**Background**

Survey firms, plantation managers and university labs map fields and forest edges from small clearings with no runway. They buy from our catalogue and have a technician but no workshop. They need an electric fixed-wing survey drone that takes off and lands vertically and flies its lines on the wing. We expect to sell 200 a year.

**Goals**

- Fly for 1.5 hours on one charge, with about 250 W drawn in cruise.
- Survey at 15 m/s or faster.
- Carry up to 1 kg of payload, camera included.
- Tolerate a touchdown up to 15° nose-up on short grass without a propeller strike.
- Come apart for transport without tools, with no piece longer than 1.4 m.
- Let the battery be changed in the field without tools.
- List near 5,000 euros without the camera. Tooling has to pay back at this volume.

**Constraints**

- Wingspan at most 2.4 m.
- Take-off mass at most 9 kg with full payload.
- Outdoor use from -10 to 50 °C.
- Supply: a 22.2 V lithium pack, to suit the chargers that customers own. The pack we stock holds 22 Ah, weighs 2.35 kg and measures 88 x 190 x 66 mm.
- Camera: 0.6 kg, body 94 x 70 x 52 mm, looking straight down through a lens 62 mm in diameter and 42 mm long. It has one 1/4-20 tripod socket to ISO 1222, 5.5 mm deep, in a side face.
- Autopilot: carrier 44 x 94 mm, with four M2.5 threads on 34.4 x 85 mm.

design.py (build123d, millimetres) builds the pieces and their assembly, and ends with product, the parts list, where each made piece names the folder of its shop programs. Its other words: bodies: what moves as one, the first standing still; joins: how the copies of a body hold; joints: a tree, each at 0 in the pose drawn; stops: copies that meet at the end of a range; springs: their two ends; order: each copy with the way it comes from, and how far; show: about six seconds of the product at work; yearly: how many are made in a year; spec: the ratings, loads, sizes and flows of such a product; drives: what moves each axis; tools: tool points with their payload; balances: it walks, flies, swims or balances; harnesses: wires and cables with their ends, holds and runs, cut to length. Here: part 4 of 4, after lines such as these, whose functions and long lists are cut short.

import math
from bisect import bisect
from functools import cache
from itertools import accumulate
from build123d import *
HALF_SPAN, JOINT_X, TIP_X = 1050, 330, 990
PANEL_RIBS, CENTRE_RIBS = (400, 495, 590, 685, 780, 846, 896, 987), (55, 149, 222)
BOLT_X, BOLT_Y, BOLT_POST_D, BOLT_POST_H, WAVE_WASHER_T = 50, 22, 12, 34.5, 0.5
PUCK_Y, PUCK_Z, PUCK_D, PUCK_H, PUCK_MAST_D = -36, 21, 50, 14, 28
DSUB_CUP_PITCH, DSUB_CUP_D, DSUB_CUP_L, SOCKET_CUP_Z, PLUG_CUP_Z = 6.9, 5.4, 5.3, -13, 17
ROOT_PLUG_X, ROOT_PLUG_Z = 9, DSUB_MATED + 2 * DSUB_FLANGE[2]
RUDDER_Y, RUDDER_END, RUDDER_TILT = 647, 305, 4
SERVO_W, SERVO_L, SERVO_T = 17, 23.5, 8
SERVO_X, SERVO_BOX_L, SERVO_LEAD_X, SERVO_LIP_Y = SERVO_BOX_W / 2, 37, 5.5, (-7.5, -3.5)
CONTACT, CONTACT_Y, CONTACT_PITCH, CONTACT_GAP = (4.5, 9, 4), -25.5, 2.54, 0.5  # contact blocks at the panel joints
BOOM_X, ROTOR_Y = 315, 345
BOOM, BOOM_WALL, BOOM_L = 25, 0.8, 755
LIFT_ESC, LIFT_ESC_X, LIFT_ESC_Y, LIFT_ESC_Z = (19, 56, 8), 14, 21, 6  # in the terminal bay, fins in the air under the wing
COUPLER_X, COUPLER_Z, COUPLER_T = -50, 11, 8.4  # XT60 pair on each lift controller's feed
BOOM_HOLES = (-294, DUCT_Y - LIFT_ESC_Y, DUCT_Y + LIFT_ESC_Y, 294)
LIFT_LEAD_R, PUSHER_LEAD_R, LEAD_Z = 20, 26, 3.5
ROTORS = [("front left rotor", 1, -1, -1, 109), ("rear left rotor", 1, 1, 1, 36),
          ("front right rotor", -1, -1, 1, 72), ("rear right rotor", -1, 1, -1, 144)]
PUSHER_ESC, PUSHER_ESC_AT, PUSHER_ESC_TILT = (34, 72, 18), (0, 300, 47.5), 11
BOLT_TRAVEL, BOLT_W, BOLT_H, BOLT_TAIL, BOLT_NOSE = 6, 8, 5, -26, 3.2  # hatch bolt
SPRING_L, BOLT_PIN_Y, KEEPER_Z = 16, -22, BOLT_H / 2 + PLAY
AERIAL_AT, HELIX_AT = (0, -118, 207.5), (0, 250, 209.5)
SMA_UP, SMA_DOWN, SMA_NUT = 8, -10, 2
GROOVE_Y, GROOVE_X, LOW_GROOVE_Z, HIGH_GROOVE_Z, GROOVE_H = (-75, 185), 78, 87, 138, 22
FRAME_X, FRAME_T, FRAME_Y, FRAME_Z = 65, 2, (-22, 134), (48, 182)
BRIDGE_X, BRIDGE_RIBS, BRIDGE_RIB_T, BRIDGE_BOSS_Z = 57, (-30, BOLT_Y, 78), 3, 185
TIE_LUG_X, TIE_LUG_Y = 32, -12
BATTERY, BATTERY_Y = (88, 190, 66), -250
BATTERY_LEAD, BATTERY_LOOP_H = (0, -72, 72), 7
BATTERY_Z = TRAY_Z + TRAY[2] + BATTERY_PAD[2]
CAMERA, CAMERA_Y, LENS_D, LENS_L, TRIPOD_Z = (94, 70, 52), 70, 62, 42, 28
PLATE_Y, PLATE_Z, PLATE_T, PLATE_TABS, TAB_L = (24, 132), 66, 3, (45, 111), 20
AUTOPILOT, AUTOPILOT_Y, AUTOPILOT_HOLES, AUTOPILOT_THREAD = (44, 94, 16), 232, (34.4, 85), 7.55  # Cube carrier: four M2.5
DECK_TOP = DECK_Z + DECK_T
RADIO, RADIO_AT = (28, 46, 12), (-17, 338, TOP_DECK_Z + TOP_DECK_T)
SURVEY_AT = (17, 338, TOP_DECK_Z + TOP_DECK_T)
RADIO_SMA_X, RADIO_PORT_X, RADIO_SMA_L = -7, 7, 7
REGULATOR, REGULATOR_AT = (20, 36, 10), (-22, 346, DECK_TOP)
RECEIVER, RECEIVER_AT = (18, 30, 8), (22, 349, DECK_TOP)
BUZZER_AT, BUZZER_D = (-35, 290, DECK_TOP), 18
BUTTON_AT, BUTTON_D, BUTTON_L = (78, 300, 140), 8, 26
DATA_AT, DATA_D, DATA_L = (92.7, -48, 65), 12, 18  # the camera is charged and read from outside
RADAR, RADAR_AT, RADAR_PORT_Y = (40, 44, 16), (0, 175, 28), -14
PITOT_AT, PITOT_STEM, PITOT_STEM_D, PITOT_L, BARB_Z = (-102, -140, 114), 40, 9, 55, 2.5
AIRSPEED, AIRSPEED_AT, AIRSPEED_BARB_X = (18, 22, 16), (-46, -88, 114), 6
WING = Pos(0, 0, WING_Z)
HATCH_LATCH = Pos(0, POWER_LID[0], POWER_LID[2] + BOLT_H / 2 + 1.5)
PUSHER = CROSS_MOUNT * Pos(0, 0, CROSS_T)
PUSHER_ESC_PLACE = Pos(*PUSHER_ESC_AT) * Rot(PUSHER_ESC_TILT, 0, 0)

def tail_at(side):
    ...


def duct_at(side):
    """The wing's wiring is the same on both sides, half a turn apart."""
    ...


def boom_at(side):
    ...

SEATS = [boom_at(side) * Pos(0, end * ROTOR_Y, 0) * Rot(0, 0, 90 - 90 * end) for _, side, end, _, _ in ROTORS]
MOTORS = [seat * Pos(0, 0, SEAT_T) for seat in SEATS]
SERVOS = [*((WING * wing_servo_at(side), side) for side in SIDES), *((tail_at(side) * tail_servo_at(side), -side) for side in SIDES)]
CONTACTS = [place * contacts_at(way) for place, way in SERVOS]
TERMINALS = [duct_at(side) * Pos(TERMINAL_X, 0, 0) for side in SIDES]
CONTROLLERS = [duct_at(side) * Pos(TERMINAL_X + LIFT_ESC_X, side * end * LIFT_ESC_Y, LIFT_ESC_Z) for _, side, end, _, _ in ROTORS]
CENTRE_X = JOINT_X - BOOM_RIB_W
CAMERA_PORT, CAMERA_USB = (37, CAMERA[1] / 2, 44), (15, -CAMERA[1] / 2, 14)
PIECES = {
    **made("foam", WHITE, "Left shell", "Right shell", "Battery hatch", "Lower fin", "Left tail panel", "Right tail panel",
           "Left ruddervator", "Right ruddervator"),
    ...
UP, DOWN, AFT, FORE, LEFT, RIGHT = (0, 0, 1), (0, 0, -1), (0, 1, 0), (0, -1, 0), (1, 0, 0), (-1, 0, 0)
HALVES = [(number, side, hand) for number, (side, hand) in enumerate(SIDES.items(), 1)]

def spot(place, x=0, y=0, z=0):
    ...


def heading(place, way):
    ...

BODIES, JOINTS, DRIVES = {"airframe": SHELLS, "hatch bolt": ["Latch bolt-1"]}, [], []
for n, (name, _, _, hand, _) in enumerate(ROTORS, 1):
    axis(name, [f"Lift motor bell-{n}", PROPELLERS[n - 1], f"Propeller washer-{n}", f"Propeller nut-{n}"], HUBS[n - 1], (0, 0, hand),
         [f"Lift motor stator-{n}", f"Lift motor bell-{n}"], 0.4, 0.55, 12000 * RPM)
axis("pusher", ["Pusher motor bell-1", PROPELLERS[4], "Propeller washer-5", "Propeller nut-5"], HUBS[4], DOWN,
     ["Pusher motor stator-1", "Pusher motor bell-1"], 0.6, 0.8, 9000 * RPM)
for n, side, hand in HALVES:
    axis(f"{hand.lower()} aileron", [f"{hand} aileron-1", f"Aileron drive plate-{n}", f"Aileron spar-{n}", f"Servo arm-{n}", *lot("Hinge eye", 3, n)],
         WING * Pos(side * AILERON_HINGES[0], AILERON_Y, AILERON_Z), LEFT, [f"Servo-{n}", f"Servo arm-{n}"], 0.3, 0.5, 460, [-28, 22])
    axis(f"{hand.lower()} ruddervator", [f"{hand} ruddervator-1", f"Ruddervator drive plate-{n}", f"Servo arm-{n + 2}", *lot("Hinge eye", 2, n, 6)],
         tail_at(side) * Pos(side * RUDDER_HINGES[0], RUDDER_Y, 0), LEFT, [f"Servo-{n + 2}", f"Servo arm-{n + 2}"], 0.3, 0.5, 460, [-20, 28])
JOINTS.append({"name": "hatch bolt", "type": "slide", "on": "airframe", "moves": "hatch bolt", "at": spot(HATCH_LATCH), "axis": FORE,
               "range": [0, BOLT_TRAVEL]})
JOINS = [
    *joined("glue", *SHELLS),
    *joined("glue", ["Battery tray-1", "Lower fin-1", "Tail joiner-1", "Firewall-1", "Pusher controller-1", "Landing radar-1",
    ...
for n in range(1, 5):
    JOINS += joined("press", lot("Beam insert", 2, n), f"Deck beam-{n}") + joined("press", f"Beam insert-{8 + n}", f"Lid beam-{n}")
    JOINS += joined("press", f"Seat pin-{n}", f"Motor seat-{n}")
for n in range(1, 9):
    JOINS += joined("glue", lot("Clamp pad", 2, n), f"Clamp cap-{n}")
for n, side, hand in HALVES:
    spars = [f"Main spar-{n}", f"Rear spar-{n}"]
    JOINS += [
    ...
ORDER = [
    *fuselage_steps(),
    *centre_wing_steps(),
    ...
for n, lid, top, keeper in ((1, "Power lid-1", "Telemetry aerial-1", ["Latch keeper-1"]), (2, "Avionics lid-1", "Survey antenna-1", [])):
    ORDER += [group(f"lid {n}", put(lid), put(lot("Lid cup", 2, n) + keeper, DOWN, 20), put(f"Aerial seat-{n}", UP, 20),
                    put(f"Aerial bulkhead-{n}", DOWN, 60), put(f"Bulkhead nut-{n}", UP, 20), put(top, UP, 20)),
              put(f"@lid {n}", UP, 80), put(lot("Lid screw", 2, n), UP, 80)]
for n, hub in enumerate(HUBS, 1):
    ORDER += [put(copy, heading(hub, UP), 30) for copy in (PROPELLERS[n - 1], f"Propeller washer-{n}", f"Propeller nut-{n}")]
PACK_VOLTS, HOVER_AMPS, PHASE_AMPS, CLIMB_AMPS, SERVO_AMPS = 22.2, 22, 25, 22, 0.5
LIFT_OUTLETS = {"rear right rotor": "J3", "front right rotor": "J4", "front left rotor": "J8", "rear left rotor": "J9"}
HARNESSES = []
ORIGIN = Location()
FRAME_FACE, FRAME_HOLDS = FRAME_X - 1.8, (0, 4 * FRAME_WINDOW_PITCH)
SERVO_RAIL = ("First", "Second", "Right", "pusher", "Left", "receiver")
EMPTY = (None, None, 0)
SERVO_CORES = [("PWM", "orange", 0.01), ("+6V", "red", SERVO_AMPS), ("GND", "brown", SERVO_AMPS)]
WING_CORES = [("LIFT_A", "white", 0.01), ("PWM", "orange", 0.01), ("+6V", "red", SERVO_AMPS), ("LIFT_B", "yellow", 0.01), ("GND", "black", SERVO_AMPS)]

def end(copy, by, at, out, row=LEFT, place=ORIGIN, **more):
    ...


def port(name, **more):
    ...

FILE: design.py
def rail(name, **more):
    at = (2 * 2.54 * (SERVO_RAIL.index(name) - 3), AUTOPILOT_Y + AUTOPILOT[1] / 2, DECK_TOP + AUTOPILOT[2] / 2)
    return end("Autopilot-1", "Dupont 3", at, AFT, DOWN, keyed="labelled", **more)


def outlet(ref, copy="Power board-1", **more):
    return {"board": copy, "ref": ref, "keyed": "labelled", **more}


def contacts(copy, k, way, **more):
    """The cups behind a servo's plug (way 1) or the socket that it meets (-1); both count their pins the same way."""
    return end(f"{copy}-{k}", "solder", (way * CONTACT[0] - CONTACT_GAP * (way < 0), 0, 0), (way, 0, 0), AFT, CONTACTS[k - 1], pitch=CONTACT_PITCH, **more)


def root_cups(copy, side, pair):
    """The signal cups of a root plug or socket (pair 0), or the power cups on one side of them. Both halves share one frame, so like pins meet."""
    at, out = (ROOT_PLUG_X + DSUB_CUP_L, pair * 1.5 * DSUB_CUP_PITCH, PLUG_CUP_Z if "plug" in copy else SOCKET_CUP_Z), LEFT
    if not pair:
        at, out = ((ROOT_PLUG_X + 1.5, 0, PLUG_CUP_Z - 1), LEFT) if "plug" in copy else ((ROOT_PLUG_X, 0, SOCKET_CUP_Z), DOWN)
    return end(copy, "solder", at, out, AFT, duct_at(side), pitch=DSUB_CUP_PITCH if pair else 1.4)


def lift_net(rotor):
    return "VBAT_" + "_".join(rotor.upper().split()[:2])


def tape(copy, at, along=AFT, place=ORIGIN, **more):
    return {"by": "tape", "on": copy, "at": spot(place, *at), "along": heading(place, along), **more}


def sealant(copy, at, along, place):
    """Silicone sealant holds a bundle where it passes through a piece."""
    return {"by": "glue", "on": copy, "at": spot(place, *at), "along": heading(place, along)}


def groove(side, z, across):
    """A bundle that is threaded along a groove, and tied to the side frame through two of its windows."""
    x, bar = side * (FRAME_X + FRAME_T + across / 2), math.copysign((GROOVE_H - across) / 2 - 1.5, LOW_GROOVE_Z + HIGH_GROOVE_Z - 2 * z)
    front, rear = ({"tie": f"Side frame-{1 if side > 0 else 2}", "at": (x, y, z + bar), "along": AFT} for y in FRAME_HOLDS)
    return front, FRAME_HOLDS[1] - FRAME_HOLDS[0] + 1, rear


def supply(amps, plus="VBAT"):
    return [("GND", "black", amps), (plus, "red", amps)]


def phases(amps):
    return [(net, "black", amps) for net in "UVW"]


def bus(amps, *signals):
    return [("+5V", "red", amps), *((net, colour, 0.01) for net, colour in zip(signals, ("white", "yellow", "green", "blue"))), ("GND", "black", amps)]


def lead(name, after, way, size=None, cores=(), cover=None, cable=None):
    """One run from its first end to its last, pin to like pin; between them stand free lengths, points and holds."""
    holds = {f"hold {k}": stop for k, stop in enumerate(way[1:-1], 1) if isinstance(stop, dict)}
    via = [f"hold {k}" if isinstance(stop, dict) else stop for k, stop in enumerate(way[1:-1], 1)]
    HARNESSES.append({"name": name, "after": after, "ends": {"a": way[0], "b": way[-1]}, "holds": holds,
                      "runs": [{"via": ["a", *via, "b"], **({"cover": cover} if cover else {})}],
                      "wires": [[net, f"a.{pin}", f"b.{pin}", f"{size} silicone {colour}", amps] for pin, (net, colour, amps) in enumerate(cores, 1) if net],
                      "cables": [{**cable, "from": "a", "to": "b"}] if cable else []})


# Power in the fuselage
ESC_END = PUSHER_ESC[1] / 2
REGULATOR_FRONT = Pos(REGULATOR_AT) * Pos(0, -REGULATOR[1] / 2, REGULATOR[2] / 2)
BATTERY_OUTLET = Pos(0, BATTERY_Y, BATTERY_Z) * Pos(BATTERY_LEAD)
for _, side, hand in HALVES:
    lead(f"{hand} battery lead", "Battery-1", [end("Battery-1", "lead", (side * 7, 0, 0), AFT, RIGHT, BATTERY_OUTLET, pitch=6), 135,
                                               outlet("J1" if side > 0 else "J7")], "AWG10", supply(2 * HOVER_AMPS + 0.5, "BAT"))
lead("Pusher feed", "Power board-1", [outlet("J5"), 87, (64, -40, 136), *groove(1, HIGH_GROOVE_Z, 9.6), 150, (62, 160, 118), (30, 170, 64),
                                      tape("Landing radar-1", (14, 191, 48), (-0.3, 1, 0)), 74,
                                      end("Pusher controller-1", "lead", (0, -ESC_END, 12), FORE, place=PUSHER_ESC_PLACE, pitch=5)],
     "AWG12", supply(CLIMB_AMPS, "VBAT_PUSHER"))
# The tail is wired in the open left shell
lead("Pusher phases", "@firewall", [end("Pusher controller-1", "bullet", (0, ESC_END, 12), AFT, place=PUSHER_ESC_PLACE, pitch=6, after="Pusher controller-1"), 79,
                                    tape("Left shell-1", (12, 420, 90), (0, 1, 0.3)), 83.5, tape("Left shell-1", (12, 500, 112), (0, 1, 0.3)), 107,
                                    tape("Left shell-1", (26.5, 598, 150), (0, 1, 0.4)), 103,
                                    end("Pusher motor stator-1", "lead", (PUSHER_LEAD_R, 0, 1), DOWN, AFT, PUSHER, pitch=4)],
     "AWG14", phases(CLIMB_AMPS))
lead("Regulator feed", "@avionics", [outlet("J2"), 80, (-45, -130, 172), tape("Right shell-1", (-51.5, -83, 157), (0, 1, -0.3)), 95,
                                     *groove(-1, HIGH_GROOVE_Z, 4.2), 150, (-52, 185, 128), tape("Avionics deck-1", (-29, 250, DECK_TOP + 2)),
                                     85, (-27, 292, 122), end("Servo regulator-1", "lead", (-5, 0, 0), FORE, place=REGULATOR_FRONT, pitch=2.5)],
     "AWG20", supply(1, "VBAT_BEC"))
for name, x in (("First", 2), ("Second", 7)):
    lead(f"{name} servo rail feed", "Servo regulator-1", [end("Servo regulator-1", "lead", (x, 0, 0), FORE, DOWN, REGULATOR_FRONT, pitch=2), 39, rail(name)],
         "AWG22", [EMPTY, ("+6V", "red", 2 * SERVO_AMPS), ("GND", "brown", 2 * SERVO_AMPS)])
lead("Autopilot feed", "@avionics", [outlet("J6"), 92, (47, -132, 157), tape("Left shell-1", (52, -88, 116), (0.05, 1, -0.8)), 101, *groove(1, LOW_GROOVE_Z, 3.6),
                                     148, (50, 148, 95), (30, 170, 135), (18, 190, 146), port("power")], "AWG26",
     [*[("+5V3", "red", 0.75)] * 2, ("CURRENT", "white", 0.01), ("VOLTAGE", "yellow", 0.01), *[("GND", "black", 0.75)] * 2], "twisted")

# Sensors and radios
COAX, HOSE = {"kind": "RG178 coax", "d": 1.8}, {"kind": "silicone hose 3x1.5", "d": 3}
RADIO_FRONT = Pos(0, -RADIO[1] / 2, RADIO[2] / 2)
lead("Pusher signal", "@avionics", [end("Pusher controller-1", "lead", (0, 20, PUSHER_ESC[2]), UP, AFT, PUSHER_ESC_PLACE, pitch=1.5), 70, (0, 311, 105),
                                    rail("pusher")], "AWG26", [("PWM", "orange", 0.01), ("+6V", "red", 0.01), ("GND", "brown", 0.01)])
lead("Control receiver lead", "Control receiver-1", [end("Control receiver-1", "JST GH 3", (0, -RECEIVER[1] / 2, RECEIVER[2] / 2), FORE, place=Pos(RECEIVER_AT)),
                                                     45, rail("receiver")], "AWG26", [("SBUS", "orange", 0.01), ("+6V", "red", 0.1), ("GND", "brown", 0.1)])
lead("Radar lead", "@avionics", [end("Landing radar-1", "JST GH 4", (0, RADAR_PORT_Y, RADAR[2]), UP, place=Pos(RADAR_AT), keyed="labelled"), 125, (0, 166, 125), (0, 180, 143),
                                 port("radar")], "AWG28", bus(0.3, "CAN_H", "CAN_L"), "twisted")
lead("Camera lead", "@avionics", [end("Camera-1", "JST GH 4", CAMERA_PORT, AFT, place=Pos(0, CAMERA_Y, PLATE_Z + PLATE_T), keyed="labelled"), 130, (24, 145, 128), (6, 186, 152),
                                  port("camera")], "AWG28", bus(0.01, "SHUTTER", "HOT_SHOE"), "twisted")
lead("Data lead", "@camera", [end("Data socket-1", "lead", (-DATA_L, 0, 0), RIGHT, AFT, Pos(DATA_AT)), 105,
                              end("Camera-1", "USB-C", CAMERA_USB, FORE, place=Pos(0, CAMERA_Y, PLATE_Z + PLATE_T))], cable={"kind": "USB cable", "d": 3, "amps": 1.5})
lead("Airspeed lead", "@avionics", [end("Airspeed sensor-1", "JST GH 4", (0, AIRSPEED[1] / 2, -4), AFT, place=Pos(AIRSPEED_AT)), 89, *groove(-1, LOW_GROOVE_Z, 2.6),
                                    148, (-50, 148, 95), (-30, 170, 135), (-18, 190, 146), port("airspeed")], "AWG28", bus(0.01, "SCL", "SDA"), "twisted")
lead("Navigation lead", "@avionics", [port("navigation"), 140, (2, 200, 158), (35, 165, 160), tape("Side frame-1", (FRAME_FACE, 120, 156)), 131,
                                      tape("Side frame-1", (FRAME_FACE, -10, 156)), 145, (58, -44, 158), (40, -58, 172), (6, -44, 184),
                                      end("Navigation receiver-1", "JST GH 6", (0, PUCK_Y, PUCK_Z), DOWN, place=WING)],
     "AWG28", bus(0.15, "TX", "RX", "SCL", "SDA"), "twisted")
lead("Buzzer lead", "Buzzer-1", [end("Buzzer-1", "lead", (0, -BUZZER_D / 2 + 3, 7), UP, place=Pos(BUZZER_AT), pitch=1.5), 60, (-28, 266, 141), port("buzzer")],
     "AWG28", [("BUZZER", "red", 0.03), ("GND", "black", 0.03)])
lead("Safety button lead", "@avionics", [end("Safety button-1", "lead", (-BUTTON_L, 0, 0), RIGHT, AFT, Pos(BUTTON_AT), pitch=1.5), 75, (34, 285, 141), (22, 260, 143),
                                         port("safety")], "AWG28", [("+3V3", "red", 0.02), ("LAMP", "white", 0.02), ("SAFETY", "black", 0.01)], "twisted")
for name, z in (("Pitot hose", BARB_Z), ("Static hose", -BARB_Z)):
    lead(name, "Airspeed sensor-1", [end("Pitot tube-1", "fitting", (PITOT_STEM + 4, 0, z), LEFT, UP, Pos(PITOT_AT)), 47,
                                     end("Airspeed sensor-1", "fitting", (AIRSPEED_BARB_X, -AIRSPEED[1] / 2 - 4, z), FORE, UP, Pos(AIRSPEED_AT))], cable=HOSE)
for n, name, copy, radio_at, aerial_at, way in (
        (1, "telemetry", "Telemetry radio-1", RADIO_AT, AERIAL_AT,
         [98, tape("Right shell-1", (-47.5, 208, 174)), 96, tape("Side frame-2", (-FRAME_FACE, 120, 156)), 131, tape("Side frame-2", (-FRAME_FACE, -10, 156)),
          76, tape("Right shell-1", (-52.5, -83, 158)), 135, (-46, -125, 159), (-20, -146, 160)]),
        (2, "survey", "Survey receiver-1", SURVEY_AT, HELIX_AT, [130, (26, 262, 158), (26, 232, 162), (4, 232, 164)])):
    front = Pos(radio_at) * RADIO_FRONT
    lead(f"{name.capitalize()} lead", copy, [end(copy, "JST GH 6", (RADIO_PORT_X, 0, 0), FORE, place=front), 60, port(name)],
         "AWG28", bus(0.4, "TX", "RX", "CTS", "RTS"), "twisted")
    lead(f"{name.capitalize()} coax", "@avionics", [end(copy, "SMA", (RADIO_SMA_X, -RADIO_SMA_L, 0), FORE, place=front), *way,
                                                   end(f"Aerial bulkhead-{n}", "SMA", (0, 0, SMA_DOWN), DOWN, place=Pos(aerial_at))], cable=COAX)

# Wing and tail, side by side. The root plugs and sockets are soldered on the bench, before saddle and centre frame go into the foam
for n, side, hand in HALVES:
    def at(x, y, z):
        return side * x, y, z

    duct, terminal = duct_at(side), f"Terminal board-{n}"
    feed = {"name": f"{hand} wing feed", "after": "Side frame-2", "ends": {}, "runs": [], "wires": [],
            "holds": {"tie": {"tie": "Wing bridge-1", "at": at(TIE_LUG_X, TIE_LUG_Y, BRIDGE_BOSS_Z - 6.5), "along": AFT}}}
    for name, _, fore_aft, _, _ in ROTORS[2 * n - 2:2 * n]:
        plug, cups = f"{name} plug", f"{name} cups"
        feed["ends"].update({plug: outlet(LIFT_OUTLETS[name], after="Power board-1"), cups: root_cups(f"Root socket-{n}", side, side * fore_aft)})
        feed["runs"] += [[plug, 88, "tie"], ["tie", *([95, at(40, 40, 179)] if fore_aft > 0 else [66]), cups]]
        feed["wires"] += [[net, f"{plug}.{pin}", f"{cups}.{pin}", f"AWG12 silicone {colour}", amps]
                          for pin, (net, colour, amps) in enumerate(supply(HOVER_AMPS, lift_net(name)), 1)]
    HARNESSES.append(feed)
    lead(f"{hand} wing signals", "Side frame-2", [root_cups(f"Root socket-{n}", side, 0), 105, at(13, 62, 176), at(26, 84, 178), at(56, 98, 175),
                                                  tape(f"Side frame-{n}", at(FRAME_FACE, 120, 172)), 130, at(42, 168, 168), at(18, 202, 154),
                                                  port(f"{hand} wing", after="@avionics")], "AWG26", WING_CORES, "twisted")
    lead(f"{hand} duct signals", "Plug screw-4", [root_cups(f"Root plug-{n}", side, 0), 99, spot(duct, BOLT_X, 5, 16),
                                                  tape("Centre wing-1", (105, 0, 26.8), LEFT, duct, after="@saddle"), 101, spot(duct, CENTRE_RIBS[1], 0, 17),
                                                  outlet("J4", terminal, after="@saddle")], "AWG26", WING_CORES, "twisted")
    lead(f"{hand} aileron lead", f"Panel socket-{n}", [outlet("J6", terminal, after=f"@boom rib {n}", fitted_in_place=True), 115, at(296, 62, 217),
                                                       at(304, 100, 222.5), at(309, 119, 217), contacts("Panel socket", n, -1)],
         "AWG26", [SERVO_CORES[0], ("+6V_FUSED", *SERVO_CORES[1][1:]), SERVO_CORES[2]], "twisted")
    lead(f"{hand} ruddervator lead", "@firewall", [rail(hand, after="@avionics"), 78, tape("Avionics deck-1", at(5, 370, DECK_TOP + 2), after="@avionics"), 149,
                                                   tape("Left shell-1", (29, 500, 156 + 6 * side)), 112 - 8 * side, tape("Tail joiner-1", at(20, 598, 172)), 90,
                                                   spot(tail_at(side), side * 32, RUDDER_Y + CONTACT_Y, -6), spot(tail_at(side), side * 60, RUDDER_Y + CONTACT_Y, -3),
                                                   contacts("Panel socket", n + 2, -1, after=f"Panel socket-{n + 2}")], "AWG22", SERVO_CORES, "twisted")
for k, (place, way) in enumerate(SERVOS, 1):
    lead(f"Servo {k} lead", f"Servo plug-{k}", [end(f"Servo-{k}", "lead", (way * SERVO_LEAD_X, SERVO_T / 2 - SERVO_L, 1), FORE, (-way, 0, 0), place, pitch=1.2), 16,
                                                contacts("Servo plug", k, 1)], "AWG28", SERVO_CORES)

# Lift drives: only the phases, with their slim bullet plugs, pass through the boom
for k, (name, side, fore_aft, _, _) in enumerate(ROTORS, 1):
    n, pair, rotor, controller, place = (k + 1) // 2, side * fore_aft, name.capitalize(), f"Lift controller-{k}", CONTROLLERS[k - 1]
    duct, half, cores = duct_at(side), LIFT_ESC[1] / 2, supply(HOVER_AMPS, lift_net(name))
    live, dead = (end(f"Terminal frame-{n}", "XT60", (COUPLER_X, pair * LIFT_ESC_Y, COUPLER_Z), out, AFT, TERMINALS[n - 1],
                      keyed="labelled", mates=f"{rotor} {mate}", after=controller) for out, mate in ((RIGHT, "feed.a"), (LEFT, "duct feed.b")))
    lead(f"{rotor} duct feed", "Plug screw-4", [root_cups(f"Root plug-{n}", side, pair), 37,
                                                sealant("Wing saddle-1", (BOLT_X, pair * 14, 12.8), LEFT, duct), 115, live], "AWG12", cores)
    lead(f"{rotor} feed", controller, [dead, 24, end(controller, "lead", (-half, 0, -2.5), RIGHT, AFT, place, pitch=7)], "AWG12", cores)
    lead(f"{rotor} signal", controller, [outlet("J5" if pair < 0 else "J7", f"Terminal board-{n}"), 25,
                                         end(controller, "lead", (-22, -pair * LIFT_ESC[0] / 2, -3), (0, -pair, 0), place=place, pitch=1.5)],
         "AWG26", [("LIFT_A" if pair < 0 else "LIFT_B", "white", 0.01), ("GND", "black", 0.01)])
    hole, seat, outlet_y = 2 if fore_aft > 0 else 1, SEATS[k - 1], BOOM_HOLES[-1] - ROTOR_Y
    inlet = boom_at(side) * Pos(0, BOOM_HOLES[hole], 0)
    lead(f"{rotor} phases", f"@lift drive {k}",
         [end(controller, "bullet", (half, 0, -2), LEFT, AFT, place, pitch=5.5, after=controller), 50, spot(duct, CENTRE_X + 2, pair * LIFT_ESC_Y, 11),
          sealant(f"Grommet-{4 * n - 3 + hole}", (0, 0, 0), UP, inlet), 253 if fore_aft > 0 else 358,
          *(spot(inlet, 0, fore_aft * y, -BOOM / 2 - 2) for y in (15, 45, 110)), *(spot(seat, 0, outlet_y - y, -BOOM / 2) for y in (60, 18)),
          spot(seat, 0, outlet_y), end(f"Lift motor stator-{k}", "bullet", (0, -LIFT_LEAD_R, LEAD_Z), FORE, place=MOTORS[k - 1], pitch=5)],
         "AWG14", phases(PHASE_AMPS))

LIFT_AXES = [rotor[0] for rotor in ROTORS]
product = {
    "name": "Fixed-wing VTOL survey drone (quadplane)",
    "yearly": 200,
    "pieces": PIECES,
    "bodies": BODIES,
    "joins": JOINS,
    "joints": JOINTS,
    "drives": DRIVES,
    "stops": [{"joint": "hatch bolt", "at": end, "between": ["Latch bolt-1", "Latch pin-1"]} for end in (0, BOLT_TRAVEL)],
    "springs": [{"copy": "Latch spring-1", "from": ["airframe", spot(HATCH_LATCH, y=BOLT_TAIL - SPRING_L)],
                 "to": ["hatch bolt", spot(HATCH_LATCH, y=BOLT_TAIL)]}],
    "tools": [{"on": "Camera-1", "at": [0, CAMERA_Y, PLATE_Z + PLATE_T - LENS_L + 4], "payload_kg": 1}],
    "balances": True,
    "harnesses": HARNESSES,
    "order": ORDER,
    "show": [
        {"move": dict.fromkeys(LIFT_AXES, 1080), "seconds": 1.2, "steady": True},
        {"move": {**dict.fromkeys(LIFT_AXES, 1800), "pusher": 720}, "seconds": 0.8, "steady": True},
        {"move": {"pusher": 1440, "left aileron": 22, "right aileron": -28, "left ruddervator": -15, "right ruddervator": 15}, "seconds": 0.8, "steady": True},
        {"move": {"pusher": 2160, "left aileron": -28, "right aileron": 22, "left ruddervator": 15, "right ruddervator": -15}, "seconds": 0.8, "steady": True},
        {"move": {"pusher": 2880, "left aileron": 0, "right aileron": 0, "left ruddervator": 28, "right ruddervator": 28}, "seconds": 0.8, "steady": True},
        {"move": {"pusher": 3600, "left ruddervator": -20, "right ruddervator": -20}, "seconds": 0.8, "steady": True},
        {"move": {**dict.fromkeys(LIFT_AXES, 2880), "left ruddervator": 0, "right ruddervator": 0}, "seconds": 1.2, "steady": True},
    ],
    "spec": {"size": [2 * HALF_SPAN, None, None], "grams": 6900, "volts": 22.2, "watts": 250, "run_hours": 1.5,
             "use": "outdoor", "celsius": [-10, 50],
             # Full thrust on a fresh pack, on the longer arm of a boom
             "loads": [{"on": "Motor seat-1", "newtons": 35, "way": UP, "at": spot(MOTORS[0])}]},
}
